We sell robot parts and small robots by catalogue to laboratories, colleges and machine builders. They ask for a six-axis tabletop robot arm that they can study, adapt and put to work in a guarded cell.

1. It carries 6 kg of tool and part, with their centre of mass up to 50 mm ahead of the tool flange and 50 mm off its axis.
2. The tool flange reaches at least 750 mm from the base axis, and the arm turns at least 140° each way about that axis.
3. The first three axes reach 120°/s, the last three 200°/s.
4. It returns to a taught point within ±0.1 mm.
5. Customers have no room for a drive cabinet. One cable enters the base. Outside the arm stand only a 48 V DC supply of 1,500 W continuous, the stop button and the customer's motion controller, which speaks real-time Ethernet.
6. At a stop or a power failure every axis holds its load. Each joint can then be freed singly, from outside the arm's reach and without mains power.
7. With the arm at rest, users can get at every drive's terminals and plugs without opening a joint.
8. It bolts to our table plate: four M8 threads on a 156 mm square, and two 6 mm pins at (90, −76) and (−90, 76) mm from its centre, seen from above. The tool side follows ISO 9409-1-50-4-M6.
9. One person can lift it: 22 kg at most.
10. It works eight hours a day indoors, at 10 to 35 °C, without washdown.
11. We expect to sell 100 a year.

We assemble in our own workshop, with lathes, mills and a test bench. Around us are the usual suppliers for foundry work, plastics, sheet metal, forging, grinding, coatings, printing and electronics.

# The design

**What the joints must hold**

The link lengths are 350 mm from shoulder to elbow, 355 mm to the wrist centre and 69 mm to the flange. The shoulder stands 70 mm ahead of the base axis, so the flange reaches 70 + 350 + 355 + 69 = 844 mm.

The shoulder's worst case is the arm stretched out level. The payload gives 6 × 9.81 × 0.824 = 48.5 N m. I allow 10.5 kg for the arm beyond the shoulder, centred 370 mm out, which adds 38 N m: 87 N m in all. The elbow sees about 37 N m. J4 and J5 see about 8 N m, as the load's centre lies at most 129 mm from the wrist centre. J6 sees 6 × 9.81 × 0.05 = 2.9 N m.

**Six drives, but no cabinet**

The drives could sit in the base. Then every phase, brake and encoder lead must pass the turning base joint: about 83 mm² of cable in a bush 11.4 mm wide, which has 102 mm². Filled to 81%, round cables neither pack nor twist.

With each drive beside its motor, three supply pairs, one bus cable and six thin brake wires pass the joint. They take 34 mm², a third of the bush. So the drives go into the links: two above the shoulder, one each in the upper arm, elbow, forearm and wrist. Each is a 70 × 40 mm stack of power board, control board and heat sink. The third supply pair and the bus run on from drive to drive.

**Gears without backlash**

A planetary gear with 3 arc-minutes of play would let the flange wander 844 × 0.00087 = 0.74 mm. Strain wave gears avoid that, and their crossed roller bearings carry the links. Sizes fall from 25 at the base to 14 at the wrist.

Each axis has an encoder on its motor and another on its output. At J1 and J2 the 19-bit output reading resolves 844 × 2π / 524,288 = 0.01 mm at the flange.

**Motors in line, or beside the joint**

J1, J2 and J6 have frameless motors in line with their gears. For J4 that fails: a motor 60 mm across and 59 mm long would cut right through the 6.5 mm web that carries the elbow's output screws. At J5 it would end 122 mm from the forearm's centre plane, against 94 mm for a belt and its cover. At J3 it would hang 350 mm from the shoulder axis; placed down the upper arm it hangs about 200 mm out.

So J3, J4 and J5 use one housed motor, with a longer shaft at J3, and 9 mm toothed belts. J3 is geared 28 to 36 teeth and has a brass idler; the others run 1:1. The J3 motor's second pulley carries no belt. Sliding the motors 0.7 mm each way tensions the belts.

**Torque, speed and holding**

The output is taken from the circular spline, so a 120:1 gear reduces by 121. The J2 motor's 1.24 N m becomes 150 N m, or about 110 after losses, against 87 needed.

| Axis | Rated / peak, N m | Static need, N m | Speed |
|---|---|---|---|
| J1 | 87 / 134 | none from gravity | 150°/s |
| J2 | 110 / 170 | 87 | 150°/s |
| J3 | 50 / 107 | 37 | 180°/s |
| J4 | 29 / 56 | 8 | 250°/s |
| J5 | 14 / 36 | 8 | 250°/s |
| J6 | 7 / 16 | 2.9 | 360°/s |

At full stretch J2 has 170 − 87 = 83 N m left to speed up about 8 kg m², of which the spinning motor and gear make up nearly 2, so it reaches 120°/s in roughly 0.2 s.

Spring-applied brakes sit on the motors. J2 holds 1.5 × 121 = 182 N m and J3 holds 0.6 × 36/28 × 101 = 78 N m, about twice their loads. Six separate release wires run to hold-to-run buttons on the supply cabinet, where a battery feeds them.

**Cast links, and an arm in two halves**

The links are hollow shapes with bearing seats inside. A mill can't reach the rooms of the turret from outside, and die-casting slides can't be drawn from them. Sand casting with cores can form them, and suits 100 sets a year. The links are A356 with a nominal wall of 3.2 mm, 3.7 mm on wide flats, 1.5° of draft and 2 mm of stock on machined faces.

At the upper arm's waist, filling sets the wall, not strength. Taken as a plain box 142 × 101 mm, it sees about 3 MPa at J2's peak torque. The side pockets raise that, and narrower sections such as the forearm's root are to be load tested. Nine ribs stiffen the base's deck.

A one-piece upper arm can't be assembled: the J3 gear stands 26 mm out of its cheek into the elbow, so the elbow must slide on along the joint's axis. I split the arm lengthwise. The near half sits on the J2 gear and carries the J3 gear; the far half slides over two stubs on floating support bearings. Two dowels and four M5 screws join the halves.

**Stopping a runaway**

J1 at 150°/s, with full load and about 7 kg m², holds 0.5 × 7 × 2.62² = 24 J. A polyurethane sleeve on a 10 mm pin takes it in 4.5 mm at about 11 kN. That force acts 8.5 mm above the base, so the pin bends at 11,000 × 8.5 / 98 = 950 MPa, which calls for a hardened one. It is set 29 mm deep. The spinning motor and gear add about 4 J, and a motor still pushing at its peak adds 134 × 4.5 / 77 = 8 J, so the pin and its cast boss must be worked out for 36 J, and this stop is to be tested. J2 to J5 have smaller stops, sized only for their drives' peak torque. J2 at full speed brings 0.5 × 8 × 2.62² = 27 J to a sleeve 2.5 mm thick, so before release these four need stops sized for such a run. J6 has none, and its encoder counts turns.

**Turned, sheet and printed pieces**

Gear plates, motor housings and cable tubes are turned from 6061. The shafts are 42CrMo4 with ground seats, and the tool flange is 7075. Covers are sintered PA12, since their curved shapes would each need a mould. Flat closures are laser-cut 5052 sheet. Gears, frameless motors, brakes, encoders, bearings, seals and belts are bought.

**Harness, assembly and service**

The harness passes J1, J4 and J5 through tubes pressed into the base, the forearm and the wrist, and J2 and J3 through the hollow far-side stubs. Bushes guard the mouths.

Motors and gear units are built on the bench. The turret goes onto the base, then come the near arm half with the elbow, the far half, the forearm and the wrist. The J5 output screws are reached through two plugged holes in the wrist. In J1, J2 and J6 the brakes and encoder rings aren't bonded, so they can be changed.

The pockets and windows over five of the drives stay open, so these can be reached in place. The J4 drive lifts out of the elbow on its bracket, once two screws of the lid beside it and two of the bracket are out.

**Check against the brief**

- Payload: met for static torque; J2 has 110 N m against 87. The tilting load on the joints' bearings is to be tested.
- Reach and base turn: met, 844 mm and 160° each way.
- Speed: met by the ratings, 150°/s at the slowest of the first three axes and 250°/s at the slowest of the last three.
- Repeatability of ±0.1 mm: to be tested.
- One cable, no drive cabinet, real-time Ethernet: met for the arm. The list of what stands outside is exceeded: the supply's box must also hold fuses, a braking chopper, a battery and the release buttons. Freeing a joint without mains needs the last two out there, so before release the buyer must answer: may that one box hold all four?
- 1,500 W continuous: missed by 36 W with all axes at rated torque and full speed, as 8 + 10 + 14 = 32 A at 48 V is 1,536 W. The program's wiring notes assume a 2 kW supply; with 1,500 W the motion controller must limit the sum.
- Holding: met by the brake ratings; J4, J5 and J6 hold 49, 61 and 15 N m against 8, 8 and 2.9. Single release: wired for, but to be tested with the battery and buttons, which aren't part of the arm. The arm must be slung before J2 or J3 is freed.
- Access to the drives: met; J4's must be lifted out.
- Table and tool interfaces: met in hole pattern and diameters. The flange's M6 threads are 7 mm deep, which limits the tool's screws.
- Mass: the budget is 16 kg. A piece-by-piece estimate gives about 18.4 kg, to be weighed; both are under 22 kg.
- Eight-hour duty: static torques are within the ratings; heat in the links is to be tested at 35 °C, and a cold start at 10 °C. Gear life has yet to be worked out from a day's cycle. The motors have no thermistors, so the drives guard them by calculated load.
- Indoor use: the open side suits dry rooms only.
- 100 a year: the processes suit it; not costed.

Weak spots remain. The brakes of J3 to J5 sit ahead of their belts, so a broken belt frees the joint. Before release they must give way to brakes on the gears' input shafts, hollow at J4 and J5 for the cable tubes, where room has yet to be found; at J3 the same 0.6 N m then holds 0.6 × 101 = 61 N m against 37. The open belt at J3 and the lack of torque sensing keep the arm behind a guard. Whoever teaches the arm inside it still has fingers near that belt, so before release a printed cover must close in the belt and every pulley, the one without a belt too, and leave the drive's plugs free. The model doesn't have these two changes yet: it still has the brakes of J3 to J5 ahead of their belts, and it lacks the cover at J3. Near the ends of J1, J2 must stop at 130° forward to clear the cable gland. The six M3 screws at J5 each carry 36 / (6 × 0.022) = 273 N by friction at peak torque, which leaves little to spare with ordinary screws. J3's ten M3 flange screws and fourteen M3 output screws are hardly better off, at 107 / (10 × 0.042) = 255 N and 107 / (14 × 0.031) = 247 N. All three sets must become class 12.9, with a tightening torque worked out for the aluminium they clamp; whether the wrist slips at 36 N m must be tried on the bench.

design.py (build123d, millimetres) builds the pieces and their assembly, and ends with product, the parts list, where each made piece names the folder of its shop programs. Its other words: bodies: what moves as one, the first standing still; joins: how the copies of a body hold; joints: a tree, each at 0 in the pose drawn; couples: gears, screws, belts and cables; cables: drawn only; order: each copy with the way it comes from, and how far; show: about six seconds of the product at work; stands: false if it is held, hung or bolted down; mounted: what a wall, door or bench holds; carries: the load of its use; yearly: how many are made in a year; spec: the ratings, loads, sizes and flows of such a product; drives: what moves each axis; tools: tool points with their payload. Part 1 of 5:

FILE: design.py
"""Six-axis tabletop arm, 6 kg payload, with its servo drives inside the links."""
import math
from collections import defaultdict, namedtuple
from functools import cache

from build123d import *


# ---------------------------------------------------------------- skeleton and pose
SHOULDER_X, SHOULDER_Z = 70, 133
UPPER_ARM, FOREARM, FLANGE_DROP = 350, 355, 69
SWING, RISE, WRIST_TILT = -18, 11.7, 5  # J1; forearm above level; flange axis off plumb

TURRET = Rot(0, 0, SWING)
ARM = TURRET * Pos(SHOULDER_X, 0, SHOULDER_Z)
ELBOW = ARM * Pos(0, 0, UPPER_ARM) * Rot(0, -RISE, 0)
WRIST = ELBOW * Pos(FOREARM, 0, 0) * Rot(0, RISE - WRIST_TILT, 0)
X, Y, Z = Vector(1, 0, 0), Vector(0, 1, 0), Vector(0, 0, 1)


def plane(origin, z_dir, x_dir):
    return Plane(origin, x_dir=x_dir, z_dir=z_dir)


def lean(depth):
    """How far a cast face leans over a depth."""
    return depth * math.tan(math.radians(DRAFT))


# ---------------------------------------------------------------- shop sizes
WALL, DECK, STOCK = 3.2, 3.7, 2  # cast wall; wide flat wall; machining stock on a casting
DRAFT = 1.5  # degrees, on the cast faces that lie along the draw of their core box
CROWN = 1.2  # the draft of a ring-shaped face that lies along the draw: it is cast as a cone so high, and mostly machined flat
PILOT, BOND, TIGHT, SHRUNK, N7 = 0.04, 0.06, 0.03, 0.06, 0.015  # on diameter: play of a pilot, gap for adhesive, press fit, shrink fit, bearing seat
K5, GRIND = 0.008, 0.2  # on diameter: a bearing's journal above its bore; what the lathe leaves for the wheel
SNUG, FLOAT = 0.02, 0.04  # on diameter: play of a gear in its pilot and of a bearing ring that slides; play of a support bearing on its stub
SLIP = 0.06  # on diameter: play of a hub that slides onto a turned seat
SPRING_GAP = 0.8  # fitted height of the wave spring behind a floating bearing
WaveSpring = namedtuple("WaveSpring", "bore strip waves free newtons")  # its force as fitted
WAVE_SPRINGS = {"6805": WaveSpring(30.7, 0.45, 4, 1.45, 120), "6804": WaveSpring(25.7, 0.4, 4, 1.35, 120), "6803": WaveSpring(21.2, 0.3, 4, 1.3, 60), "688": WaveSpring(12.8, 0.25, 3, 1.2, 27)}
SNAP_T, SNAP_W, SNAP_GROOVE = 1.2, 2, 1.3  # snap rings without lugs: thickness, radial width, width of the groove
SNAP_SHAFT, SNAP_BORE = 24.2, 38  # their grooves on a shaft of 25 and in a bore of 37
LEAD, EDGE, EDGE_BREAK = 0.5, 0.4, 0.3  # lead-in of a milled seat; chamfer on turned edges; on the open edges of milled faces, which isn't drawn
PITCH = {2: 0.4, 2.5: 0.45, 3: 0.5, 4: 0.7, 5: 0.8, 6: 1, 20: 1.5}
CLEAR = {2: 2.4, 2.5: 2.9, 3: 3.4, 4: 4.5, 5: 5.5}
HEAD = {2: 3.8, 2.5: 4.5, 3: 5.5, 4: 7, 5: 8.5}
BEARINGS = {"6805": (25, 37, 7), "6804": (20, 32, 7), "6803": (17, 26, 5), "688": (8, 16, 5), "625": (5, 16, 5)}
THIN_BEARINGS = {"F6702": (15, 21, 4), "6701": (12, 18, 4), "MF128": (8, 12, 3.5)}
BEARINGS |= THIN_BEARINGS
BEARING_FLANGE, BEARING_FLANGE_T = {"F6702": 23, "MF128": 13.6}, 0.8

# ---------------------------------------------------------------- strain wave gears, hat type
# z = 0 is the face of the flexspline's flange, +z points to the output.
Gear = namedtuple("Gear", "d ring length hub flange_pcd flange_holes hub_pcd hub_holes screw cup wave plate bearing grams")
GEARS = {
    25: Gear(110, 22, 34, 85, 102, 12, 77, 16, 4, 63, 10, 5, "6805", 1310),
    20: Gear(90, 20.5, 29, 70, 84, 12, 62, 16, 3, 51, 9, 4, "6804", 810),
    17: Gear(80, 19, 26.5, 60, 74, 12, 54, 16, 3, 43, 8, 5, "6804", 570),
    14: Gear(70, 16.5, 23.5, 50, 64, 8, 44, 8, 3, 35.5, 7, 4, "6803", 410),
}
SIZE = {1: 25, 2: 25, 3: 20, 4: 17, 5: 14, 6: 14}
RATIO = {1: 100, 2: 120, 3: 100, 4: 80, 5: 100, 6: 50}
PLATE_HUB = {25: (-6, 11), 20: (-4, 18), 17: (-31, 16.5), 14: (-4, 14.5)}  # ends of the gear plate's bearing hub
FRONT_BEARING = {25: -2, 20: 6.5, 17: 5, 14: 5}  # rear face of the bearing that locates the input shaft
# The grease is shut in by an O-ring on each face of the gear, a lip seal on the input shaft, and one between that shaft and the cable tube.
INPUT_SEALS = {"6805": (25, 35, 4), "6804": (24, 32, 4), "6803": (20, 26, 4)}  # by the shaft's bearing: shaft, bore, width
TUBE_SEALS = {15: (15, 21, 3), 12: (12, 16, 3), 8: (8, 12, 3)}  # by the tube's diameter
FLANGE_RING, FLANGE_CORD = {size: round(g.cup + 6) for size, g in GEARS.items()}, 1.5  # O-ring on a flexspline's flange
SPLINE_RING, SPLINE_CORD, SPLINE_GROOVE = {25: 66, 20: 53, 17: 45, 14: 37}, 1, (1.4, 0.75)  # O-ring on a circular spline: bore, cord; groove's width and depth
HUB_RECESS = 2  # depth of the pilot that takes a circular spline
FLANGE_HOLES = {size: range(0, 360, 360 // g.flange_holes) for size, g in GEARS.items()}
HUB_HOLES = {j: [(k + 0.5) * 360 / GEARS[size].hub_holes for k in range(GEARS[size].hub_holes)] for j, size in SIZE.items()}
HUB_HOLES[5] = [-16, 0, 16, 164, 180, 196]  # drilled to order, for a key that comes through the wrist's two plugs
# Four holes of the J3 gear stay empty: two lie under the belt, two behind the roll motor.
FLANGE_ANGLES = {j: [a for a in FLANGE_HOLES[size] if j != 3 or a not in (30, 330)] for j, size in SIZE.items()}
HUB_ANGLES = {j: [a for a in holes if j != 3 or abs(a - 90) > 12] for j, holes in HUB_HOLES.items()}
HUB_WALL = {1: 5, 2: 6, 3: 3.5, 4: 11, 5: 7, 6: 7}  # metal under the heads of the output screws
HUB_SCREW = {1: 12, 2: 12, 3: 10, 4: 16, 5: 12, 6: 12}
FLANGE_SCREW = {1: 35, 2: 35, 3: 30, 4: 30, 5: 25, 6: 35}

# Cable tubes: pressed into the output link up to a collar, and borne at the encoder's end by a bearing in the input shaft or its pulley
TUBE_BEARING = {1: "F6702", 2: "F6702", 4: "6701", 5: "6701", 6: "MF128"}
TUBE_D = {j: BEARINGS[name][0] for j, name in TUBE_BEARING.items()}
TUBE_Z = {1: (-81.5, 40), 2: (-81.5, 40), 4: (-52, 32.5), 5: (-22.5, 29), 6: (-63.5, 29)}
TUBE_COLLAR, COLLAR_GAP = 1.5, 0.6  # the collar runs clear in the wave generator's bore
TUBE_PLAY = 0.04  # on diameter; hard anodising, for the seal's lip, takes up 0.025 of it
ROLL_PLUG, ROLL_PLUG_RIM = 38, 41  # the roll tube plugs the hole through which the seats of the forearm's screws are cut

# Coaxial motors of J1, J2 and J6, behind their gears
Direct = namedtuple("Direct", "stator gap rotor_seat front rear turns wall back hub_seat flat brake brake_h brake_pcd screw")
BIG = Direct(69, 42, 27, -8, -38, 6, -41, -50, 24, 0.5, 58, 16, 50, 3)
SMALL = Direct(38, 24, 16, -8, -28, 4, -30, -35, 15, 0.3, 44, 13, 37, 2)
HOUSED = Direct(50, 30, 10, -25, -49, 5, -52, -7, 10, 0.5, 44, 13, 37, 2)
DISC_HUB = (-9, -1)  # ends of a brake disc's hub, from the brake's face; the lining floats on it
LEAD_R, LEAD_D = 31.1, 4.7  # hole for the leads of a large stator
READER_LEG, READER_T, RING_T, READ_GAP = 6, 1.6, 3, 0.9
MOTOR_RING_T, FLAT_TURN = 4, 90  # a motor's encoder ring has a set screw on the shaft's flat; in J1 and J2 the flat is drawn turned to the free side
BRAKE_ANGLES = (60, 180, 300)
WRIST_MOTOR_FLANGE = 2
WRIST_LEADS = plane((0, 0, SMALL.rear), X, Y).rotated((0, 0, -12)).offset(SMALL.brake / 2)

# Housed motor of J3, J4 and J5: z = 0 is its mounting face, the shaft points to +z
MOTOR_D, MOTOR_PILOT, MOTOR_PCD, MOTOR_ANGLES = 60, 32, 42, (60, 180, 300)
MOTOR_WALL, MOTOR_SEAM, MOTOR_BACK = -7, -42, -58
MOTOR_BODY_D, MOTOR_STEP, SEAM_GAP = 54, -31, 0.5  # the seam stays open, so that the tie screws clamp the stator's stack between two ledges
LEDGE_D, END_TURNS_D = 47, 46
STATOR_KEY, NOTCH_DEPTH = plane((0, 0, -36), X.rotate(Axis.Z, 108), Z), 0.7  # a set screw in a notch of the stack clocks it, and keeps it from turning
SHAFT_D, SHAFT_REAR, FLAT = 8, -60, 0.5
TIE_PCD, TIE_ANGLES = 55, (36, 180, 324)
MOTOR_BRAKE_ANGLES = (0, 120, 240)
WINDOWS, WINDOW_R, WINDOW_W, WINDOW_L = 5, 19.5, 6, 7
SECTOR, SECTOR_DEPTH = [(16.5, -6.5), (20.5, -9.5), (22.5, 0), (20.5, 9.5), (16.5, 6.5)], 3  # sunk between the spokes
SENSOR_POST, SENSOR_HOLES = 4.5, [(0, -10.5), (0, 10.5)]
MOTOR_SEAT_WALL, SLIDE, WASHER_T = 7, 0.7, 0.5  # a motor slides so far each way to tension its belt
MOTOR_LEADS = plane((MOTOR_BODY_D / 2, 0, -22.5), X, Y)  # phase and brake leads leave here

# Toothed belts, HTD 3M, 9 wide
BELT_PITCH, BELT_W, BELT_T, PITCH_LINE = 3, 9, 1.3, 0.38
GROOVE_W, GROOVE_DEPTH, TRACK = 2, 1.3, 9.6
PINION_TEETH, ELBOW_TEETH = 28, 36
PINION_HUB, PINION_TRACK = 2.5, 9  # above the motor's face: start of the hub, start of the teeth
PINION_FLANGE, ELBOW_FLANGE = 31, 41
ROLL_PULLEY_NOSE = 21  # stands out of the teeth, round the cable tube's bearing
PULLEY_FLANGE = (PINION_FLANGE + 2, SHAFT_D + 0.3, 1)
OUTER_PULLEY = 51  # second pulley on the elbow motor: it carries no belt

# ---------------------------------------------------------------- servo drive: terminal toward +x
DRIVE_L, DRIVE_W, CONTROL_L, SINK_L = 70, 40, 46, 60
SINK_T, PAD_T, BOARD_T, SPACER_H = 4, 1, 1.6, 7
STACK_HOLES = [(x, y) for x in (-31.5, 7.5) for y in (-16.5, 16.5)]
SINK_HOLES = [(-22, 0), (16, 0)]
SINK_BED = [(-30, -12), (20, -12), (20, 12), (-30, 12)]  # a cutter of 20 that runs round these corners clears the heat sink's whole outline
PIN_X, TERMINAL_POLES, TERMINAL_PITCH = 29.7, 10, 3.5
TERMINAL_HALF, TERMINAL_ENTRY = 3.7, 4.2  # half its depth; height of its wire holes
ENTRY_WAY = {j: -1 if j == 4 else 1 for j in SIZE}  # the roll drive stands out of the elbow, so its terminal faces inward
TERMINAL_X = {j: PIN_X + 0.8 * way for j, way in ENTRY_WAY.items()}
SOCKETS, SOCKET_H = [(-30.5, -7), (-30.5, 7)], 3  # bus and encoder; each has a second one under the board
SOCKET_POLES = {"Bus socket": 9, "Encoder socket": 7}
HEADER_AT = (6.5, 0)
POWER_Z = SINK_T + PAD_T
CONTROL_Z = POWER_Z + BOARD_T + SPACER_H

# ---------------------------------------------------------------- base
PLATE, PLATE_R, PLATE_H, BOLT_SQUARE = 206, 45, 19, 156
PEDESTAL_D, PEDESTAL_H, DISH_D = 198, 42, 116
BUSH_D, BUSH_HEAD, BUSH_BORE = 12, 15, 9
GLAND_X, GLAND_Z, GLAND_BOSS, GLAND_TOP = -111, 27, 44, PEDESTAL_H - 1
FLOOR_D, FLOOR_T, FLOOR_PCD = 190, 0.8, 176  # bottom plate
FLOOR_RECESS = 3
FOOT_POCKET, FOOT_POCKET_R = [(99, 16), (99, 67), (75, 67), (90, 43)], 3  # eight of them keep the walls of the plate even from below
RIBS, RIB_T, RIB_START, RIB_FOOT = 9, 4.4, (47.5, 15), 7  # under the deck: count, thickness at the root, inner corner, height of the outer one
BASE_PINS = [(90, 76), (-90, -76)]  # 6 H7, for a round and a diamond pin in the table

# ---------------------------------------------------------------- turret
DISC_Z, HUMP_Z = (43, 77), 123
HUMP_ROWS = [(73, -17, 77, 87), (90, -17, 70, 74), (106, -15, 64, 59), (HUMP_Z, -14, 61, 47)]  # z, centre x, half length, half width
DRUM_D, BARREL_D, DRUM_Y = 118, 77, 84
COVER_BOSSES = [(-66, -28), (-66, 28)]
SHOULDER_BOSS = plane((SHOULDER_X + 58, 38, SHOULDER_Z + 5), X, Y)  # the face of the cover boss on the barrel
RAIL_Y, RAIL_Z, POST_H = 21.5, 53, 10
DRUM_PAD = ((45, 58), (-54, -43), (-17, 17))  # flat pad on the front of the near drum
DRUM_STEP = (0.6, 3)  # the fine ring beside the near drum's gap: depth, width
RING_KEY = plane((SHOULDER_X, 7, SHOULDER_Z + BARREL_D / 2 + 1), Z, X)  # here a key reaches the set screw of the J2 motor's ring
LEAD_HOLE = Plane((SHOULDER_X, 24, SHOULDER_Z), x_dir=Y, z_dir=(0.8, 0, 0.6))
REAR_HOLE = Plane((SHOULDER_X, 27, SHOULDER_Z), x_dir=Y, z_dir=(-0.87, 0, 0.5))
CAP_D, CAP_H, CAP_EARS = 76, 29, [(-28, -33), (-28, 33)]  # cap over the J1 brake
CAP_ARCH = (21, 24.5, 10)  # its wall ends square at this arch, which the barrel closes: half width, height, radius
Support = namedtuple("Support", "d spigot pcd screw t stub")  # far-side pivots
SHOULDER_SUPPORT, ELBOW_SUPPORT = Support(104, 80, 92, 4, 5, 9), Support(88, 70, 79, 3, 4, 19.5)
SUPPORT_ANGLES, SUPPORT_BORE = (45, 135, 225, 315), 19
ELBOW_RING_SEAT, ELBOW_RING_Y = 24, 61.5  # of the J3 output encoder, on the stub

# ---------------------------------------------------------------- upper arm: origin on J2
ARM_FRONT, LEG_Y = 4, (85, 109)
ARM_TRUE = 45  # front and back have their sizes so far from the seam; by their draft they stand out toward it
ARM_ROWS = [  # z, back, half width, width of the front bevel
    (30, -43, 107, 20), (70, -57, 101, 19), (110, -77, 86, 18), (150, -93, 74, 16), (190, -97, 71, 14),
    (230, -93, 74, 13), (270, -80, 77, 10), (310, -58, 76, 8), (350, -36, 73, 8)]
WINDOW_TOP, WINDOW_HALF, WINDOW_FOOT, WINDOW_SLOPE = 112, 51, 62, 0.25  # the window over the shoulder drives
NOTCH_Z, NOTCH_HALF, CHEEK_Y, BOSS_D = 244, 33, (51, 78), 95  # the fork at the elbow
POCKET_FLOOR, POCKET_RIM, POCKET_R, POCKET_LENGTH, POCKET_WALL = 57, 80, 29, 179, 4  # a thinner rim would not fill in sand
POCKET_BOW = (23, 42)  # front and back of the pocket's rim from the belt line, half way along
BELT_LEAN, ELBOW_CENTRES = 21, 169
IDLER_AT, IDLER_Y, IDLER_D, IDLER_H = (135, 8), 59.5, 22, 20  # along the belt line and behind it
ELBOW_DRIVE_AT, ELBOW_DRIVE_Y = (75, 5), 69.5
POCKET_HOLE = ((96, 125), (23, 34))
CHANNEL, CHANNEL_HALF, CHANNEL_Y = plane((0, 0, 0), Y, Vector(-0.3, 0, 1).normalized()), 8, (88.5, 97.5)  # the harness climbs the far leg here
SLEEVE = [(55, 0, 93, 9), (71, 0, 93, 9), (77, 2, 91.5, 7.5), (100, 3, 79.5, 9)]  # its sleeve: along and across the channel, y, height
POD_RELIEF = (-13, 14, 2)  # where the pod swings over the notch's floor: back end, half width, depth
POCKET_SCREWS = [(-24, 0), (POCKET_LENGTH + 24, 0), (133, 34.5)]
FRONT_SCREWS, BACK_SCREWS = [(-7, 140), (-7, 236)], [(-55, 136), (-72, 235)]
CROSS_SEAT, SCOOP_Y, SCOOP_L = 20, 61, 5.5  # the screws' seats; floor and length of the scoops in the front bevel
DOWELS = [(-28, 127), (-45, 236)]
ELBOW_PILOT = 3  # the J3 gear stands so deep in the cheek
COVER_D, COVER_FLOOR, COVER_PCD, BADGE_D, BADGE_T = 100, 102, 58, 74, 0.8
COVER_ANGLES = (60, 180, 300)
PRY_W, PRY_DEPTH = 4, 1.5  # notch under the cap's edge

# ---------------------------------------------------------------- elbow and forearm: origin on J3, x along J4
ELBOW_HALF, ELBOW_NOSE, ELBOW_TUBE, ELBOW_WAIST = 49, 104, 97, 84
ELBOW_TOP, TOP_X, TOP_HALF = 47, (-39, 74), 32
POD_D, POD_Z, POD_X, POD_CAP_X = 70, -63, (-40, 28), 45  # houses the roll motor
POD_SCREWS = [(-22, POD_Z - 10), (22, POD_Z - 10)]
HORN_RIDGE, HORN_HEEL = [(POD_CAP_X, -63), (55, -53), (71, -45)], [(POD_CAP_X, 10.5), (78, 17)]  # lands on the edges of the cap's horns: x, z and x, y
POD_REAR_SCREWS = [(-29, -40), (29, -40)]
BRACKET_X, BRACKET_Y, BRACKET_T = -20, 6, 6  # carries the roll drive
BRACKET_SCREWS = [(-34, -6), (-34, 18)]
TOP_PIN = (52, 20)
CAST_GAP = 3  # the least room between a face that stays as cast and a piece that moves past it or is fitted beside it
HATCH_X, HATCH_Y = (BRACKET_X - BRACKET_T - CAST_GAP, 22), (BRACKET_Y - DRIVE_W / 2 - CAST_GAP, BRACKET_Y + DRIVE_W / 2 + CAST_GAP)  # the roll drive stands in it
LID_X, LID_T, LID_SCREWS, EYE_X = (2, 33), 2.5, [(28, -12), (28, 18)], 15  # closes the hatch ahead of the drive
ROLL_KEY_X, BELT_SLOT = 26.5, 17.5  # under the lid, a key reaches the roll encoder's set screw; half width of the roll belt's way
ELBOW_WEB, ELBOW_RING = -18.5, (BOSS_D + 1, GEARS[20].d + 0.3, 1.5)
ROOT_X, ROOT_D, SPIGOT_D = (107, 119.5, 124.5), 98, 66  # the root's face, and the ends of its two rings
FOREARM_ROWS = [  # x, near side, far side, underside, top, fullness
    (118, -46, 46, -46, 46, 2), (148, -34, 55, -48, 48, 2.3), (178, -26, 61, -47, 53, 2.8), (208, -20, 62, -43, 51, 3.2),
    (238, -12, 62, -36, 44, 3.4), (268, -4, 62, -31, 37, 3.6), (298, 2, 62, -31, 34, 3.6), (328, 6, 62, -33, 34, 3.6)]
OPENING = [(144, -4), (205, -2), (240, 14), (278, 40.5)]  # rim of the forearm's open side: x, y
PITCH_DRUM_D, PITCH_DRUM_Y, BELT_FLOOR, FOREARM_DRIVE_Y = 86, (38.5, 71), 62, 58
PITCH_CREST = (90, 56)  # the drum's largest diameter and its y, where the boxes part
PITCH_CENTRES = 180
FOREARM_DRIVE_X, FOREARM_HOLE_X, FOREARM_HOLE_D = 269, 219, 14
ROOT_BOSSES, RIM_BOSS = [(149, -40), (149, 40)], plane((247, 19, 34), -Y, X)
HEAD_SEAT_D = 61  # faced from behind, under the J4 output screws
BELT_COVER_SCREWS = [(215, -22), (215, 22), (FOREARM + 14.5, -35), (FOREARM + 14.5, 35)]
BELT_COVER_ROWS = [(71, -1), (79, -2), (87, -7.5), (94, -18)]  # y, how far inside the rim

# ---------------------------------------------------------------- wrist: origin at the wrist centre
WRIST_D, WRIST_Z, WRIST_FRONT, BOX_FLOOR = 75, (-50.5, 51), 53, -45
WRIST_WINDOW, WRIST_WINDOW_Z, WRIST_HATCH = (62, 85), 2, 54
WRIST_VENT = ((31, 49), (-16, 12))  # opening in the top, over the drive's sockets
FAR_FLAT, DISH = 10, (30, 31)  # the far side is flat from so far behind the axis; diameter and floor of the dish in which the harness turns
PLUG_X, PLUG_Z, PLUG_D, PLUG_HOLE = 20, 0, 22, 18  # the plugs close the way to the J5 output screws
BOARD_RELIEF = [(DRIVE_L / 2 - 3, y) for y in (-13, 13)]  # a flat on the gear's wall, under the end of the power board
COLLAR_D, COLLAR_Z, COLLAR_WEB = 76, -61, 3.5
TOOL_D, TOOL_RECESS, TOOL_PCD = 63, 31.5, 50  # ISO 9409-1-50-4-M6


def level(seat, z=0, way=1, x=0, y=0):
    """A plane parallel to a seat, z above it, looking the same way (1) or the other (-1)."""
    return plane(seat.from_local_coords((x, y, z)), seat.z_dir * way, seat.x_dir)


def turn(seat, angle):
    return Plane(seat.location * Rot(0, 0, angle))


BELT_WAY = Vector(-math.sin(math.radians(BELT_LEAN)), 0, -math.cos(math.radians(BELT_LEAN)))
POCKET = plane((0, 0, UPPER_ARM), Y, BELT_WAY)  # x along the elbow belt, y toward the back
# Each gear in the link that holds its flange (SEAT) and in the link that it turns (HUB)
SEAT = {
    1: plane((0, 0, 61), -Z, X), 2: plane((SHOULDER_X, -62, SHOULDER_Z), -Y, X), 3: level(POCKET, -CHEEK_Y[0] - ELBOW_PILOT),
    4: plane((73.5, 0, 0), X, Z), 5: plane((FOREARM, 59, 0), -Y, -X), 6: plane((0, 0, -33), -Z, X.rotate(Axis.Z, 22.5))}
HUB = {
    1: SEAT[1], 2: plane((0, SEAT[2].origin.Y, 0), -Y, X), 3: plane((0, SEAT[3].origin.Y, 0), Y, X),
    4: SEAT[4], 5: plane((0, SEAT[5].origin.Y, 0), -Y, X), 6: plane(SEAT[6].origin, -Z, X)}
FRAME = {0: Location(), 1: TURRET, 2: ARM, 3: ELBOW, 4: ELBOW, 5: WRIST, 6: WRIST}  # of each link
HOLDER = {1: 1, 2: 1, 3: 2, 4: 3, 5: 4, 6: 5}  # the link that holds each joint's motor
TURNED = {1: 0, 2: 2, 3: 3, 4: 4, 5: 5, 6: 6}  # the link on each circular spline
MOTOR_SEAT = {  # x points to the gear
    3: plane(POCKET.from_local_coords((ELBOW_CENTRES, 0, MOTOR_SEAT_WALL - POCKET_FLOOR)), -Y, -BELT_WAY),
    4: plane((POD_X[1] - MOTOR_SEAT_WALL, 0, POD_Z), X, Z),
    5: plane((FOREARM - PITCH_CENTRES, BELT_FLOOR - MOTOR_SEAT_WALL, 0), Y, X)}
DRIVE_SEAT = {
    1: plane((SHOULDER_X - 2, -RAIL_Y, SHOULDER_Z + RAIL_Z), Z, -X), 2: plane((SHOULDER_X - 2, RAIL_Y, SHOULDER_Z + RAIL_Z), Z, -X),
    3: plane(POCKET.from_local_coords((*ELBOW_DRIVE_AT, -ELBOW_DRIVE_Y)), -Y, -BELT_WAY), 4: plane((BRACKET_X, BRACKET_Y, 28), X, Z),
    5: plane((FOREARM_DRIVE_X, FOREARM_DRIVE_Y, 0), -Y, -X), 6: plane((33, -1, 6), X, -Z)}
STACK_SEAT = {j: level(seat, POST_H * (j < 3)) for j, seat in DRIVE_SEAT.items()}  # the shoulder's two drives stand level on posts
SUPPORT_SEAT = {2: plane((SHOULDER_X, DRUM_Y, SHOULDER_Z), Y, X), 3: plane((0, ELBOW_HALF, 0), Y, X)}
READ_HEAD = {  # output encoders of the belt-driven joints
    3: level(POCKET, ELBOW_RING_Y, x=21), 4: plane((23, ELBOW_WEB + 3, 0), Y, X), 5: plane((FOREARM + 21, PITCH_DRUM_Y[1], 0), Y, X)}
CLIP = {2: level(POCKET, POCKET_FLOOR, x=70), 4: plane((FOREARM_DRIVE_X + 3, BELT_FLOOR, 0), Y, X)}  # hold the harness ahead of J3 and J5
READ_HEAD_HOLES = [(0, -9), (0, 9)]

# ---------------------------------------------------------------- ranges, end stops and zero marks
# Ranges count from the drawn pose. J2 ends short of where the upper arm would meet the turret (backward) and the base (forward);
# within 30 degrees of J1's ends the controller holds it to 130, clear of the gland.
WRIST_BEND = 90 + RISE - WRIST_TILT
RANGE = {1: (-160 - SWING, 160 - SWING), 2: (-64, 148), 3: (-100, 60), 4: (-160, 160), 5: (-120 - WRIST_BEND, 120 - WRIST_BEND), 6: (-360, 360)}
# A hardened pin in one link runs in a track of the next, and meets its end a little past the range; J5 has a lug of the wrist for a pin.
# Polyurethane takes the blow: a sleeve on the large pins, a buffer in each end of the track for the small ones.
# J1 bears 24 J, a run at full speed with full load: its sleeve gives 4.5 under 11 kN. The others bear their drive's peak torque.
Stop = namedtuple("Stop", "pin_link seat d length out sleeve track_link face way width depth overrun")
STOPS = {  # the seat is the pin's face and place; the face is the track's, about the joint's axis; way: the pin's sense in it
    1: Stop(0, plane((77, 0, PEDESTAL_H), Z, X), 10, 45, 16, 28, 1, plane((0, 0, DISC_Z[0]), -Z, X), 1, 28, 17, 3),
    2: Stop(1, plane((SHOULDER_X, DRUM_Y, SHOULDER_Z - 46), Y, X), 8, 30, 10, 13, 2, plane((0, LEG_Y[0], 0), -Y, X), 1, 14, 10, 1),
    3: Stop(3, plane((0, ELBOW_HALF, 39), Y, X), 6, 24, 8, 9, 2, plane((0, CHEEK_Y[0], UPPER_ARM), -Y, X), -1, 10, 7, 2),
    4: Stop(3, plane((ELBOW_NOSE, 44, 0), X, Y), 5, 32, 12.5, 0, 4, plane((ROOT_X[0], 0, 0), -X, Y), 1, 6, 10, 2),
    5: Stop(5, plane((0, WRIST_D / 2, -39.5), Y, X), 16, 0, 10, 0, 4, plane((FOREARM, PITCH_DRUM_Y[0], 0), -Y, X), -1, 6, 10, 2)}
BUFFER_L, WRIST_LUG_W = 8, 5  # along the track; across it
SLEEVE_GAP, LUG_T, LUG_STOCK = 1, 8, 1.5
PIN_GRIP = {10: 0.03, 8: 0.03, 6: 0.02, 5: 0.02}  # by their diameter: the m6 pins are pressed into holes from a reamer so much under size
SLEEVE_GRIP = 0.3  # a sleeve's bore is so much under its pin
# Two pits face each other across each joint at its zero: on the near side at J3, else on the far side. The encoders' offsets are then found against
# a fixture that takes the pin holes of base and flange, and stored in the drives.
ZERO_MARKS = {
    "Base": [plane((0, PEDESTAL_D / 2 + 0.3, PEDESTAL_H - 3), Y, X)],
    "Turret": [plane((0, PEDESTAL_D / 2, DISC_Z[0] + 3), Y, X), plane((SHOULDER_X - DRUM_D / 2, DRUM_Y - 3, SHOULDER_Z), -X, Y)],
    "Arm cable half": [plane((-DRUM_D / 2, LEG_Y[0] + 3, 0), -X, Y)], "Arm drive half": [plane((BOSS_D / 2, -CHEEK_Y[0] - 7, UPPER_ARM), X, Y)],
    "Elbow housing": [plane((BOSS_D / 2 + 0.7, 2.5 - ELBOW_HALF, 0), X.rotate(Axis.Z, -25), Z), plane((ELBOW_NOSE - 3, ELBOW_TUBE / 2, 0), Y, X)],
    "Forearm": [plane((ROOT_X[0] + 7, ROOT_D / 2, 0), Y, X), plane((FOREARM + PITCH_CREST[0] / 2, PITCH_DRUM_Y[0] + 13, 0), X, Y)],
    "Wrist housing": [plane((0, WRIST_D / 2, -47), Y, X)]}  # the flange's pin hole is the mark of J6


# ================================================================ features
# Each machined feature is noted with its sizes, so that a piece's program cuts what is drawn here.
FEATURES = []
CUT = Mode.SUBTRACT


def polar(pcd, angles):
    return [(pcd / 2 * math.cos(math.radians(a)), pcd / 2 * math.sin(math.radians(a))) for a in angles]


def rod(seat, d, z0, z1, spots=((0, 0),), mode=Mode.ADD):
    """Cylinders along a plane's normal, from z0 to z1."""
    add([Solid.make_cylinder(d / 2, abs(z1 - z0), level(seat, min(z0, z1), x=x, y=y)) for x, y in spots], mode=mode)


def block(seat, xs, ys, zs, r=0, mode=Mode.ADD):
    """A block on a plane; r rounds the edges along its normal."""
    with BuildSketch(level(seat, min(zs), x=sum(xs) / 2, y=sum(ys) / 2)) as outline:
        size = abs(xs[1] - xs[0]), abs(ys[1] - ys[0])
        RectangleRounded(*size, r) if r else Rectangle(*size)
    extrude(outline.sketch, abs(zs[1] - zs[0]), dir=seat.z_dir, mode=mode)


def cone(seat, d, z0, z1, spots=((0, 0),), mode=Mode.ADD):
    """Cast bosses or cores along a plane's normal: d across at z0, and wider by their draft toward z1."""
    height = abs(z1 - z0)
    add([Solid.make_cone(d / 2, d / 2 + lean(height), height, level(seat, z0, 1 if z1 > z0 else -1, x, y)) for x, y in spots], mode=mode)


def drafted(outline, crest, ends, true, mode=Mode.ADD):
    """A cast shape from its outline(level, grow): widest at the level crest, narrower toward its ends, and of its own size at the level true."""
    loft([outline(z, lean(abs(true - crest) - abs(z - crest))) for z in sorted((crest, *ends))], ruled=True, mode=mode)


def rectangle(seat, xs, ys, r=0):
    def outline(z, grow):
        with BuildSketch(level(seat, z, x=sum(xs) / 2, y=sum(ys) / 2)) as section:
            size = abs(xs[1] - xs[0]) + 2 * grow, abs(ys[1] - ys[0]) + 2 * grow
            RectangleRounded(*size, r + grow) if r else Rectangle(*size)
        return section.sketch
    return outline


def wedge(seat, xs, ys, zs, r=0, mode=Mode.ADD):
    """A cast block on a plane: of its size at the first z, and wider by its draft toward the second."""
    drafted(rectangle(seat, xs, ys, r), zs[1], zs[:1], zs[0], mode)


def gable(seat, half):
    """Trims the end of a cast shape to two slopes that meet on y = 0, where its box parts; they pass through the plane seat at y = +-half."""
    with BuildSketch(Plane(seat.origin, x_dir=Y, z_dir=Y.cross(seat.z_dir))) as waste:
        Polygon((-80, lean(half - 80)), (0, lean(half)), (80, lean(half - 80)), (80, 20), (-80, 20), align=None)
    extrude(waste.sketch, 150, both=True, mode=CUT)


def spun(seat, points, rounds=None, mode=Mode.ADD):
    """Revolves a half section of (radius, z) about a plane's normal; rounds: {corner's number: radius}."""
    with BuildSketch(Plane(seat.origin, x_dir=seat.x_dir, z_dir=-seat.y_dir)) as section:
        with BuildLine():
            Polyline(*points, close=True)
        make_face()
        for corner, radius in (rounds or {}).items():
            fillet(section.vertices().sort_by_distance(points[corner])[0], radius)
    revolve(section.sketch, Axis(seat.origin, seat.z_dir), mode=mode)


def stepped(steps, start, sign, edge, sharp=0):
    """The flank of a turned piece: steps of (diameter, up to z), with its convex corners chamfered but for those of the diameter sharp."""
    points, z0 = [], start
    for k, (d, z1) in enumerate(steps):
        rises = [sign * (d - steps[n][0]) / 2 if 0 <= n < len(steps) else 9 for n in (k - 1, k + 1)]
        first, last = (min(edge, max(rise - 0.5, 0), (z1 - z0) * 0.3) if d not in (0, sharp) else 0 for rise in rises)
        points += [(d / 2 - sign * first, z0), (d / 2, z0 + first)] if first > 0.1 else [(d / 2, z0)]
        points += [(d / 2, z1 - last), (d / 2 - sign * last, z1)] if last > 0.1 else [(d / 2, z1)]
        z0 = z1
    return points


def turned(start, outside, inside=0, edge=EDGE, ground=(), sharp=0):
    """A stepped round body about z, from z = start; inside is a bore's diameter or its steps; ground lists the diameters that are ground."""
    inside = inside if isinstance(inside, list) else [(inside, outside[-1][1])]
    outer, inner = stepped(outside, start, 1, edge), stepped(inside, start, -1, edge, sharp)
    rounds = [(d, z0, z1) for (d, z1), z0 in zip(outside, [start] + [z for _, z in outside]) if d in ground]
    FEATURES.append(dict(kind="turned", outer=stepped([(d + GRIND * (d in ground), z) for d, z in outside], start, 1, edge), inner=inner, ground=rounds))
    spun(Plane.XY, outer + inner[::-1])


def groove(d, z0, z1, mouth, kind="groove"):
    """A groove of diameter d in a turned piece, from the diameter mouth; a relief is a shallow one that the wheel grinds."""
    FEATURES.append(dict(kind=kind, d=d, z0=z0, z1=z1, mouth=mouth))
    r, out = d / 2, mouth / 2 + math.copysign(0.1, mouth - d)
    spun(Plane.XY, [(r, z0), (out, z0), (out, z1), (r, z1)], mode=CUT)


def face(seat, xs, ys):
    """Mills a casting's stock down to a plane."""
    FEATURES.append(dict(kind="face", seat=seat, xs=xs, ys=ys))
    block(seat, xs, ys, (0, STOCK + 1), mode=CUT)


def bore(seat, d, depth, fit=False):
    """A flat-bottomed round seat below a plane; a fit is finish-bored and has a lead-in."""
    FEATURES.append(dict(kind="bore", seat=seat, d=d, depth=depth, fit=fit))
    mouth = [(d / 2, -LEAD), (d / 2 + LEAD, 0)] if fit else [(d / 2, 0)]
    spun(seat, [(0, 0), (0, -depth), (d / 2, -depth), *mouth], mode=CUT)


def slot(seat, ends, width, depth):
    """A straight cut with round ends, from depth above a plane down to it."""
    FEATURES.append(dict(kind="slot", seat=seat, ends=ends, d=width, depth=depth))
    a, b = Vector(ends[0]), Vector(ends[1])
    with BuildSketch(seat) as outline:
        SlotCenterPoint((a + b) / 2, b, width)
    extrude(outline.sketch, depth, dir=seat.z_dir, mode=CUT)


def pocket(seat, corners, width, depth):
    """What a cutter leaves that runs round a polygon, from depth above a plane down to it."""
    FEATURES.append(dict(kind="pocket", seat=seat, corners=corners, d=width, depth=depth))
    with BuildSketch(seat) as outline:
        Polygon(*corners, align=None)
        offset(amount=width / 2)
    extrude(outline.sketch, depth, dir=seat.z_dir, mode=CUT)


def track(seat, r, angles, width, depth):
    """A curved groove with round ends below a plane, anticlockwise from one angle to the other."""
    FEATURES.append(dict(kind="track", seat=seat, r=r, angles=angles, d=width, depth=depth))
    with BuildSketch(seat) as outline:
        with BuildLine(mode=Mode.PRIVATE):
            path = CenterArc((0, 0), r, angles[0], angles[1] - angles[0])
        SlotArc(path, width)
    extrude(outline.sketch, depth, dir=-seat.z_dir, mode=CUT)


def back_face(seat, d, depth, hole):
    """Faces the far side of a wall, depth below a plane, with a disc cutter that goes in through a hole."""
    FEATURES.append(dict(kind="back_face", seat=seat, d=d, depth=depth, hole=hole, width=2 * STOCK))
    rod(seat, d, -depth - 2 * STOCK, -depth, mode=CUT)


def drill_shape(seat, spots, flank):
    section = Face(Wire.make_polygon([(r, 0, z) for r, z in flank]))
    add([level(seat, x=x, y=y).location * Solid.revolve(section, 360, Axis.Z) for x, y in spots], mode=CUT)


def point_of(d):
    return d / 2 / math.tan(math.radians(59))


def drilled(seat, spots, d, depth, sink=0, ream=False):
    """Drilled holes, full size to depth; sink is the diameter of a countersink."""
    FEATURES.append(dict(kind="hole", seat=seat, spots=spots, d=d, depth=depth, sink=sink, ream=ream, tap=0))
    mouth = [(d / 2, (d - sink) / 2), (sink / 2, 0)] if sink else [(d / 2, 0)]
    end = [(0, -depth - 1 - point_of(d - 0.2)), (d / 2 - 0.1, -depth - 1), (d / 2 - 0.1, -depth)] if ream else [(0, -depth - point_of(d))]
    drill_shape(seat, spots, [(0, 0), *end, (d / 2, -depth), *mouth])


def tapped(seat, spots, m, depth):
    """Tapped holes, drilled three pitches deeper than the thread."""
    core = round(m - PITCH[m], 2)
    deep = depth + 3 * PITCH[m]
    FEATURES.append(dict(kind="hole", seat=seat, spots=spots, d=core, depth=deep, sink=0, ream=False, tap=m, thread=depth))
    drill_shape(seat, spots, [(0, 0), (0, -deep - point_of(core)), (core / 2, -deep), (core / 2, -depth), (m / 2, -depth), (m / 2, 0)])


def counterbored(seat, spots, d, depth):
    """Flat-bottomed holes for screw heads."""
    FEATURES.append(dict(kind="counterbore", seat=seat, spots=spots, d=d, depth=depth))
    rod(seat, d, -depth, 0, spots, CUT)


def gear_seat(joint, mouth, extra=0, through=0):
    """The pilot bore and tapped holes that take a gear with its plate; mouth is the z of the link's face; a thin floor is tapped through."""
    g, seat = GEARS[SIZE[joint]], SEAT[joint]
    floor = -g.plate - extra
    bore(level(seat, mouth), g.d + SNUG, mouth - floor, fit=True)
    grip = g.ring - floor + (COLLAR_WEB if joint == 6 else 0)
    thread = through + 3 * PITCH[g.screw] if through else FLANGE_SCREW[joint] - grip + 1
    tapped(level(seat, floor), polar(g.flange_pcd, FLANGE_ANGLES[joint]), g.screw, thread)


def hub_seat(joint):
    """The pilot recess and screw holes by which a link sits on a circular spline, and the seat of the cable tube."""
    g, seat = GEARS[SIZE[joint]], HUB[joint]
    bore(level(seat, g.length - HUB_RECESS, -1), g.hub + SNUG, HUB_RECESS, fit=True)
    drilled(level(seat, g.length, -1), polar(g.hub_pcd, [-a for a in HUB_ANGLES[joint]]), CLEAR[g.screw], HUB_WALL[joint] + 0.5)
    if joint == 4:
        bore(level(seat, g.length, -1), ROLL_PLUG_RIM + 1, TUBE_COLLAR)
        bore(level(seat, g.length + TUBE_COLLAR, -1), ROLL_PLUG, HUB_WALL[joint] + STOCK, fit=True)
        back_face(level(seat, g.length, -1), HEAD_SEAT_D, HUB_WALL[joint], ROLL_PLUG)
    elif joint in TUBE_D:
        bore(level(seat, g.length, -1), TUBE_D[joint], HUB_WALL[joint] + 1, fit=True)


def spring_land(name):
    """The bore of the shoulder that a wave spring lies on."""
    return round(WAVE_SPRINGS[name].bore + 0.3, 1)


def direct_motor_seat(joint):
    """Stator bore, rear bearing seat and brake face of J1 and J2."""
    g, seat, (_, outer, width) = GEARS[25], SEAT[joint], BEARINGS["6805"]
    bore(level(seat, -g.plate), BIG.stator + BOND, -g.plate - BIG.rear - BIG.turns, fit=True)
    bore(level(seat, BIG.rear + BIG.turns), BIG.stator - 2, BIG.rear + BIG.turns - BIG.wall)
    floor = BIG.wall - width - SPRING_GAP
    bore(level(seat, BIG.wall), outer + SNUG, BIG.wall - floor, fit=True)
    bore(level(seat, floor), spring_land("6805"), floor - BIG.back + STOCK)
    bore(level(seat, BIG.back - STOCK, -1), BIG.brake + 2, STOCK)
    tapped(level(seat, BIG.back, -1), polar(BIG.brake_pcd, BRAKE_ANGLES), BIG.screw, 10)
    drilled(level(seat, BIG.back - 14, -1), polar(2 * LEAD_R, [120]), LEAD_D, 24)


def motor_seat(joint):
    """Face, oblong pilot and wide screw holes: a housed motor slides along its belt."""
    seat = level(MOTOR_SEAT[joint], 0, -1)
    stock = STOCK + CROWN * (joint == 4)
    bore(level(seat, stock), MOTOR_D + 2 * SLIDE + 1, stock)
    for x in (-SLIDE, SLIDE):
        bore(level(seat, x=x), MOTOR_PILOT + 0.2, MOTOR_SEAT_WALL + 0.5)
    drilled(seat, polar(MOTOR_PCD, MOTOR_ANGLES), 3.1 + 2 * SLIDE, MOTOR_SEAT_WALL + 0.5)


def flat(d, depth, z, width):
    """A flat across a shaft, on its +x side."""
    slot(plane((d / 2 - depth, 0, z), X, Y), [(-5, 0), (5, 0)], width, 1)


def drive_seat(joint, width=14, end=26):
    """The milled pad and tapped holes under a drive's heat sink."""
    slot(DRIVE_SEAT[joint], [(-30, 0), (end, 0)], width, STOCK + 0.5)
    tapped(DRIVE_SEAT[joint], SINK_HOLES, 3, 7)


def sink_bed(joint):
    """Where a drive's pad lies in a cast floor, that floor is skimmed to the pad's level, so that the heat sink cannot ride on it."""
    pocket(DRIVE_SEAT[joint], SINK_BED, 20, POWER_Z)


def support_seat(joint, s):
    seat = SUPPORT_SEAT[joint]
    bore(seat, s.d + 0.5, s.t)
    bore(level(seat, -s.t), s.spigot + SNUG, 12, fit=True)
    tapped(level(seat, -s.t), polar(s.pcd, SUPPORT_ANGLES), s.screw, 2 * s.screw + 1)


def recess(seat, pcd, width, depth):
    """A ring-shaped recess in a face, as wide as its cutter."""
    FEATURES.append(dict(kind="recess", seat=seat, pcd=pcd, d=width, depth=depth))
    inner, outer = (pcd - width) / 2, (pcd + width) / 2
    spun(seat, [(inner, 0), (inner, -depth), (outer, -depth), (outer, 0)], mode=CUT)


def spigot(seat, d, depth, clear):
    """Leaves a round spigot standing, with a radius at its foot: all between it and the diameter clear is milled away."""
    foot = 1.5
    FEATURES.append(dict(kind="spigot", seat=seat, d=d, depth=depth, clear=clear, r=foot))
    spun(seat, [(d / 2, 1), (d / 2, -depth), (clear / 2, -depth), (clear / 2, 1)], {1: foot}, CUT)


def track_ends(joint):
    """The radius of a stop pin's track, and the angles of its two ends' centres."""
    s = STOPS[joint]
    pin = Plane(FRAME[s.track_link] * s.face.location).to_local_coords(Plane(FRAME[s.pin_link] * s.seat.location).origin)
    r, drawn = math.hypot(pin.X, pin.Y), math.degrees(math.atan2(pin.Y, pin.X))
    beyond = s.overrun + math.degrees(((s.sleeve - s.width) if s.sleeve else (s.d + 2 * BUFFER_L - s.width)) / 2 / r)
    low, high = sorted(drawn + s.way * limit for limit in RANGE[joint])
    return r, (low - beyond, high + beyond)


def stop_lugs(joint, inner, outer, depth):
    """A cast rib across each end of a track, between two radii."""
    s, (r, ends) = STOPS[joint], track_ends(joint)
    for end, side in zip(ends, (-1, 1)):
        near = side * (s.width / 2 - LUG_STOCK)
        wedge(turn(s.face, end), (inner, outer), (near, near + side * LUG_T), (STOCK, -depth))


def stop_block(joint, inner, outer):
    """One solid lug between two radii, which the sleeve meets from either side."""
    s, (r, (low, high)) = STOPS[joint], track_ends(joint)
    half = r * math.sin(math.radians(180 - (high - low) / 2)) - s.sleeve / 2
    wedge(turn(s.face, 180 + (low + high) / 2), (inner, outer), (-half, half), (-s.depth, STOCK))


def stop_track(joint):
    s, (r, (low, high)) = STOPS[joint], track_ends(joint)
    for angles in [(low, low + 8), (high - 8, high)] if joint == 2 else [(low, high)]:  # J2 has room between its lugs
        track(s.face, r, angles, s.width, s.depth)


def stop_hole(joint, below=0):
    """The reamed hole of a stop pin; the link's face lies so far below the pin's."""
    s = STOPS[joint]
    drilled(level(s.seat, -below), [(0, 0)], s.d - PIN_GRIP[s.d], s.length - s.out - below, sink=s.d + 2 * EDGE, ream=True)


def zero_marks(piece):
    for seat in ZERO_MARKS[piece]:
        drilled(seat, [(0, 0)], 2, 0.6)


# ================================================================ cast links
XY = Plane.XY
SIDE = plane((0, 0, 0), Y, X)  # its y is the link's -z
END = plane((0, 0, 0), X, Y)  # its y is the link's z


def on_side(points):
    """Points (x, z) of a link, in the plane SIDE."""
    return [(x, -z) for x, z in points]


BASE_BOLTS = [(x * BOLT_SQUARE / 2, y * BOLT_SQUARE / 2) for x in (-1, 1) for y in (-1, 1)]
FLOOR_SCREWS = polar(FLOOR_PCD, SUPPORT_ANGLES)
BASE_HEADS = SEAT[1].origin.Z - GEARS[25].length - HUB_WALL[1]  # the face under the heads of the J1 output screws

@cache
def base_skin():
    r, dish, hub = PEDESTAL_D / 2, DISH_D / 2, SEAT[1].origin.Z - GEARS[25].length + HUB_RECESS
    with BuildPart() as skin:
        with BuildSketch(XY.offset(-STOCK)):
            RectangleRounded(PLATE, PLATE, PLATE_R)
        extrude(amount=PLATE_H + STOCK, taper=1.5)
        fillet(skin.edges().group_by(Axis.Z)[-1], 1.5)
        spun(XY, [(0, 10), (r + 3, 10), (r + 3, PLATE_H - 0.5), (r + 0.6, PLATE_H + 2.5), (r, PEDESTAL_H + STOCK), (0, PEDESTAL_H + STOCK)], {3: 6})
        with BuildSketch(XY.offset(-STOCK)):
            with Locations((GLAND_X + 9, 0)):
                RectangleRounded(22, GLAND_BOSS, 5)
        extrude(amount=GLAND_TOP + STOCK, taper=1.5)
        spun(XY, [(0, hub), (dish, hub), (dish + 1, PEDESTAL_H + STOCK), (0, PEDESTAL_H + STOCK)], {1: 3}, CUT)
    return skin.part


@cache
def base_room():
    # The cable room under the deck and the pockets in the plate
    r, dish, under = PEDESTAL_D / 2 - WALL, DISH_D / 2 + WALL + 1, BASE_HEADS - STOCK
    with BuildPart() as room:
        spun(XY, [(0, -STOCK), (r + 0.5, -STOCK), (r - 0.3, PEDESTAL_H - WALL), (dish, PEDESTAL_H - WALL), (dish - 1, under + 4.5), (46, under + 4.5),
                  (44, under), (0, under)], {2: 3, 3: 3, 4: 4})
        rod(XY, 17, -STOCK, PEDESTAL_H, polar(FLOOR_PCD + 8, SUPPORT_ANGLES), CUT)
        with BuildPart(mode=Mode.PRIVATE) as rib:
            with BuildSketch(Plane.XZ):
                Polygon(RIB_START, (r + 1, RIB_FOOT), (r + 1, PEDESTAL_H), (RIB_START[0], PEDESTAL_H), align=None)
            extrude(amount=RIB_T, both=True)
            with BuildSketch(Plane.YZ):
                with Locations((0, PEDESTAL_H)):
                    Trapezoid(RIB_T, PEDESTAL_H, 89, rotation=180, align=(Align.CENTER, Align.MIN))
            extrude(amount=r + 1, mode=Mode.INTERSECT)
        with PolarLocations(0, RIBS):
            add(rib.part, mode=CUT)
        stop = STOPS[1]  # its pin stands in a boss, which a thick web ties to the outer wall
        cone(stop.seat, stop.d + 9, stop.out - stop.length - 6, 0, mode=CUT)
        wedge(stop.seat, (0, 25), (-7, 7), (stop.out - stop.length - 3, 0), mode=CUT)
        with BuildSketch(XY.offset(-STOCK)) as pockets:
            with BuildLine():
                Polyline(*FOOT_POCKET, close=True)
            make_face()
            fillet(vertices(), FOOT_POCKET_R)
            mirror(about=Plane(origin=(0, 0, 0), z_dir=(1, -1, 0)))
            mirror(about=Plane.XZ)
            mirror(about=Plane.YZ)
        add([Solid.extrude_taper(outline, Z * (PLATE_H + STOCK - WALL), 2 * outline.normal_at().Z) for outline in pockets.sketch.faces()])
    return room.part


@cache
def base_casting():
    with BuildPart() as casting:
        add(base_skin())
        add(base_room(), mode=CUT)
    return casting.part


def make_base():
    """Bolts to the table and carries the J1 gear; the cable enters at its back."""
    under, reach = level(XY, 0, -1), (-PLATE / 2 - 10, PLATE / 2 + 10)
    with BuildPart() as base:
        add(base_casting())
        face(under, reach, reach)
        bore(under, FLOOR_D + 4, FLOOR_RECESS)
        tapped(level(under, -FLOOR_RECESS), FLOOR_SCREWS, 3, 8)
        drilled(under, BASE_PINS, 6, 8, sink=7, ream=True)
        bore(level(XY, BASE_HEADS - STOCK, -1), GEARS[25].hub + 8, STOCK)
        face(level(XY, PEDESTAL_H), reach, reach)
        hub_seat(1)
        stop_hole(1)
        zero_marks("Base")
        counterbored(level(XY, PLATE_H + 1), BASE_BOLTS, BUSH_HEAD + 1, 3.5)
        drilled(level(XY, PLATE_H - 2.5), BASE_BOLTS, BUSH_D, PLATE_H, ream=True)
        gland = plane((GLAND_X, 0, GLAND_Z), -X, Y)
        bore(level(gland, STOCK + 0.5), 30, STOCK + 0.5)
        tapped(gland, [(0, 0)], 20, 19)
    return base.part


def hump(wall):
    sections = []
    for z, x, length, width in HUMP_ROWS:
        with BuildSketch(level(XY, z - wall * DECK / WALL, x=x)) as section:
            Ellipse(length - wall, width - wall)
        sections.append(section.sketch)
    loft(sections)


SHOULDER_AXIS = level(SIDE, x=SHOULDER_X, y=-SHOULDER_Z)


def shoulder_drum(mode=Mode.ADD):
    drum, barrel, end, (low, wide) = DRUM_D / 2, BARREL_D / 2, DRUM_Y + STOCK, DRUM_STEP
    spun(SHOULDER_AXIS, [(0, -end - CROWN), (drum - 8, -end - CROWN), (drum - low, -end), (drum - low, wide - DRUM_Y), (drum, wide + low - DRUM_Y), (drum, -53), (drum - 4, -52),
                         (drum - 4, -43), (44, -41), (43, -33), (barrel, -28), (barrel, 33), (drum - 6, 47), (drum, 49), (drum, end), (barrel - 1, end + CROWN), (0, end + CROWN)],
         {7: 3, 8: 3, 9: 4, 10: 8, 11: 18, 13: 2}, mode)


@cache
def turret_rooms():
    # What the cores leave open: under the disc and the hump
    g, gear_z = GEARS[25], SEAT[1].origin.Z
    with BuildPart() as room:
        cone(XY, PEDESTAL_D - 2 * DECK - 2 * lean(DISC_Z[1] - DECK - DISC_Z[0]), DISC_Z[1] - DECK, DISC_Z[0] - 5)
        hump(WALL)
        tower = BIG.stator / 2 + WALL
        skirt, top = g.d / 2 + 3.2, HUMP_Z + 5
        spun(XY, [(0, 30), (skirt + lean(gear_z - 20), 30), (skirt, gear_z + 10), (tower + lean(30), gear_z + 11), (tower - lean(top - gear_z - 41), top), (0, top)], {2: 4, 3: 4}, CUT)
        cone(XY, 10.5, gear_z + 19, gear_z, polar(g.flange_pcd, FLANGE_ANGLES[1]), CUT)
        shoulder_drum(CUT)
        rod(XY, 15, HUMP_Z - 14, HUMP_Z, COVER_BOSSES + CAP_EARS, CUT)
    return room.part


def direct_motor_core(joint, mouth):
    g, raw = GEARS[25], STOCK
    gear, coil, brake = g.d / 2 - raw, BIG.stator / 2 - raw, BIG.brake / 2 + 2
    hub, web = BEARINGS[g.bearing][1] / 2 + 4, BIG.back + 2 * BIG.screw  # round the rear bearing, the wall is only as thick as the brake's screws need
    spun(SEAT[joint], [(0, mouth + 5), (gear, mouth + 5), (gear - lean(mouth + 8), raw - g.plate), (coil, raw - g.plate),
                       (coil - lean(-g.plate - web), web), (hub + lean(5), web), (hub, BIG.wall + raw), (13.5, BIG.wall + raw), (13.5 + lean(13), BIG.back - raw),
                       (brake, BIG.back - raw), (brake + lean(14), BIG.back - 16), (0, BIG.back - 16)], {2: 2, 4: 2, 5: 1.5}, CUT)


@cache
def turret_casting():
    drum, barrel, end = DRUM_D / 2, BARREL_D / 2, DRUM_Y + STOCK
    with BuildPart() as casting:
        spun(XY, [(0, DISC_Z[0] - STOCK), (PEDESTAL_D / 2, DISC_Z[0] - STOCK), (PEDESTAL_D / 2 - lean(DISC_Z[1] - DISC_Z[0]), DISC_Z[1]), (0, DISC_Z[1])], {2: 3})
        hump(0)
        cone(XY, 12.5, HUMP_Z + 1, 90, COVER_BOSSES)
        shoulder_drum()
        shoulder = level(XY, SHOULDER_Z, x=SHOULDER_X)
        wedge(shoulder, (-22, 27), (-34, 8), (barrel + 1, 20), 3)
        for y in (-RAIL_Y, RAIL_Y):
            wedge(shoulder, (-26, 28), (y - 4, y + 4), (RAIL_Z + STOCK, 24), 3)
        rod(SHOULDER_BOSS, 12, -28, 0)
        block(shoulder, *DRUM_PAD)
        add(turret_rooms(), mode=CUT)
        stop_block(1, GEARS[25].d / 2 + 1, PEDESTAL_D / 2 - 2.5)
        direct_motor_core(1, SEAT[1].origin.Z - DISC_Z[0])
        direct_motor_core(2, DRUM_Y + SEAT[2].origin.Y)
        spun(SEAT[2], [(38.5, 0), (38.5, -15), (46, -15), (46.5, 0)], {1: 2, 2: 2}, CUT)  # cores out the drum behind the gear
        spigot = SHOULDER_SUPPORT.spigot / 2 - STOCK
        spun(SHOULDER_AXIS, [(0, -6), (barrel - DECK, -6), (barrel - DECK, 35), (drum - DECK, 55), (drum - DECK, 73), (spigot, 74.5), (spigot, end + 5), (0, end + 5)],
             {2: 12, 3: 4, 4: 4}, CUT)
        rod(SHOULDER_AXIS, 15, 64, DRUM_Y - 7, polar(SHOULDER_SUPPORT.pcd + 6, SUPPORT_ANGLES))
        rod(level(STOPS[2].seat, y=2), 17, -26, -8)
        block(LEAD_HOLE, (-12, 9), (-10, 10), (25, 50), 5, CUT)
        block(REAR_HOLE, (-8, 6), (-9, 9), (25, 44), 5, CUT)
    return casting.part


def make_turret():
    """Holds the motors and gears of J1 and J2, and their drives on two rails."""
    reach = (-PEDESTAL_D / 2 - 3, PEDESTAL_D / 2 + 3)
    with BuildPart() as turret:
        add(turret_casting())
        face(level(XY, DISC_Z[0], -1), reach, reach)
        gear_seat(1, SEAT[1].origin.Z - DISC_Z[0])
        direct_motor_seat(1)
        bore(level(SHOULDER_AXIS, -DRUM_Y - STOCK - CROWN, -1), DRUM_D + 1, STOCK + CROWN)
        gear_seat(2, DRUM_Y + SEAT[2].origin.Y)
        direct_motor_seat(2)
        bore(level(SHOULDER_AXIS, DRUM_Y + STOCK + CROWN), DRUM_D + 1, STOCK + CROWN)
        support_seat(2, SHOULDER_SUPPORT)
        drilled(RING_KEY, [(0, 0)], 4, 8)
        stop_hole(2, SHOULDER_SUPPORT.t)
        zero_marks("Turret")
        for joint in (1, 2):
            drive_seat(joint)
        tapped(level(XY, HUMP_Z + 1), COVER_BOSSES, 4, 8)
        tapped(level(XY, HUMP_Z), CAP_EARS, 3, 7)
        tapped(SHOULDER_BOSS, [(0, 0)], 4, 8)
    return turret.part


def arm_body(wall, rows, mode=Mode.ADD):
    """The near half of the upper arm: flat in front, bevelled at its front edge, bowed at the back."""
    sections, seam = [], STOCK + wall
    for z, back, half, bevel in rows:
        front, back, half = ARM_FRONT - wall * DECK / WALL, back + wall * 1.25, half - wall * 1.1
        out = lambda y: lean(ARM_TRUE + y)
        corners = [(front + out(seam), seam), (front + out(bevel - half), bevel - half), (front - 0.6 * bevel, -half), (back - out(-half), -half), (back - out(seam), seam)]
        with BuildSketch(XY.offset(z)) as section:
            with BuildLine():
                Polyline(*corners, close=True)
            make_face()
            for corner, radius in zip(corners[1:4], (2, 4, 14 - wall)):
                fillet(section.vertices().sort_by_distance(corner)[0], radius)
        sections.append(section.sketch)
    loft(sections, mode=mode)


def window_side(wall, seam=20):
    """The near half of the window over the shoulder drives, as (y, z) ten ahead of the arm's front."""
    lift, leg = -WINDOW_SLOPE * 10 + wall * 1.15, LEG_Y[0] + wall * 1.1
    return [(-leg, WINDOW_FOOT + lift - wall / 2), (-WINDOW_HALF - wall / 2, WINDOW_TOP + lift), (seam, WINDOW_TOP + lift + lean(seam + WINDOW_HALF))]


def notch_side(wall, seam=20):
    """The near half of the notch for the elbow, as (y, z)."""
    floor = NOTCH_Z - wall * DECK / WALL
    return [(seam, floor - lean(seam + NOTCH_HALF)), (-NOTCH_HALF - wall * 0.7, floor), (-CHEEK_Y[0] - wall, UPPER_ARM - 50 - wall / 4)]


def arm_gaps(wall):
    """Cuts the window and the notch."""
    with BuildSketch(END.offset(ARM_FRONT + 10)) as window:
        with BuildLine():
            Polyline((window_side(wall)[0][0], -90), *window_side(wall), (20, -90), close=True)
        make_face()
        fillet(window.vertices().sort_by_distance((-WINDOW_HALF, WINDOW_TOP))[0], 8 + wall)
    extrude(window.sketch, 140, dir=(-1, 0, WINDOW_SLOPE), mode=CUT)
    with BuildSketch(END.offset(-110)) as notch:
        with BuildLine():
            Polyline((20, 410), *notch_side(wall), (-CHEEK_Y[0] - wall, 410), close=True)
        make_face()
        fillet(notch.vertices().sort_by_distance((-NOTCH_HALF, NOTCH_Z))[0], 3 + wall)
    extrude(notch.sketch, 170, dir=X, mode=CUT)


def pocket_outline(y, grow):
    """The curved side pocket's rim, grown by so much."""
    r, far, (front, back) = POCKET_R + grow, POCKET_LENGTH, POCKET_BOW
    with BuildSketch(level(POCKET, y)) as outline:
        with BuildLine():
            ThreePointArc((0, -r), (far / 2, -front - grow), (far, -r))
            ThreePointArc((far, -r), (far + r, 0), (far, r))
            ThreePointArc((far, r), (far / 2, back + grow), (0, r))
            ThreePointArc((0, r), (-r, 0), (0, -r))
        make_face()
    return outline.sketch


def arm_room(heads):
    with BuildPart() as room:
        arm_body(WALL, ARM_ROWS)
        arm_gaps(WALL)
        cone(SIDE, DRUM_D + 7, -80, -120, mode=CUT)
        wedge(SIDE, (-120, 20), (-UPPER_ARM - 10, 68 - UPPER_ARM), (20, -120), mode=CUT)
        for back in (0, 9):
            drafted(lambda y, grow: Pos(-back, 0, 0) * pocket_outline(y, grow + 0.3 - back / 9), -95, [DECK - POCKET_FLOOR], -70, CUT)
        cone(SIDE, 14, 10, -100, on_side(heads), CUT)
        if heads is FRONT_SCREWS:
            for x, z in BACK_SCREWS:
                wedge(SIDE, (x - 5, x + 5), (-z - 5, -z + 5), (10, -100), 2, CUT)
            for x, z in heads:
                wedge(SIDE, (x + 2, ARM_FRONT + 2), (-z - 6, -z + 6), (10, -100), mode=CUT)
        else:
            cone(SIDE, 17.5, -18, 10, on_side(FRONT_SCREWS), CUT)
        cone(SIDE, 12.5, -14, 10, on_side(DOWELS), CUT)
    return room.part
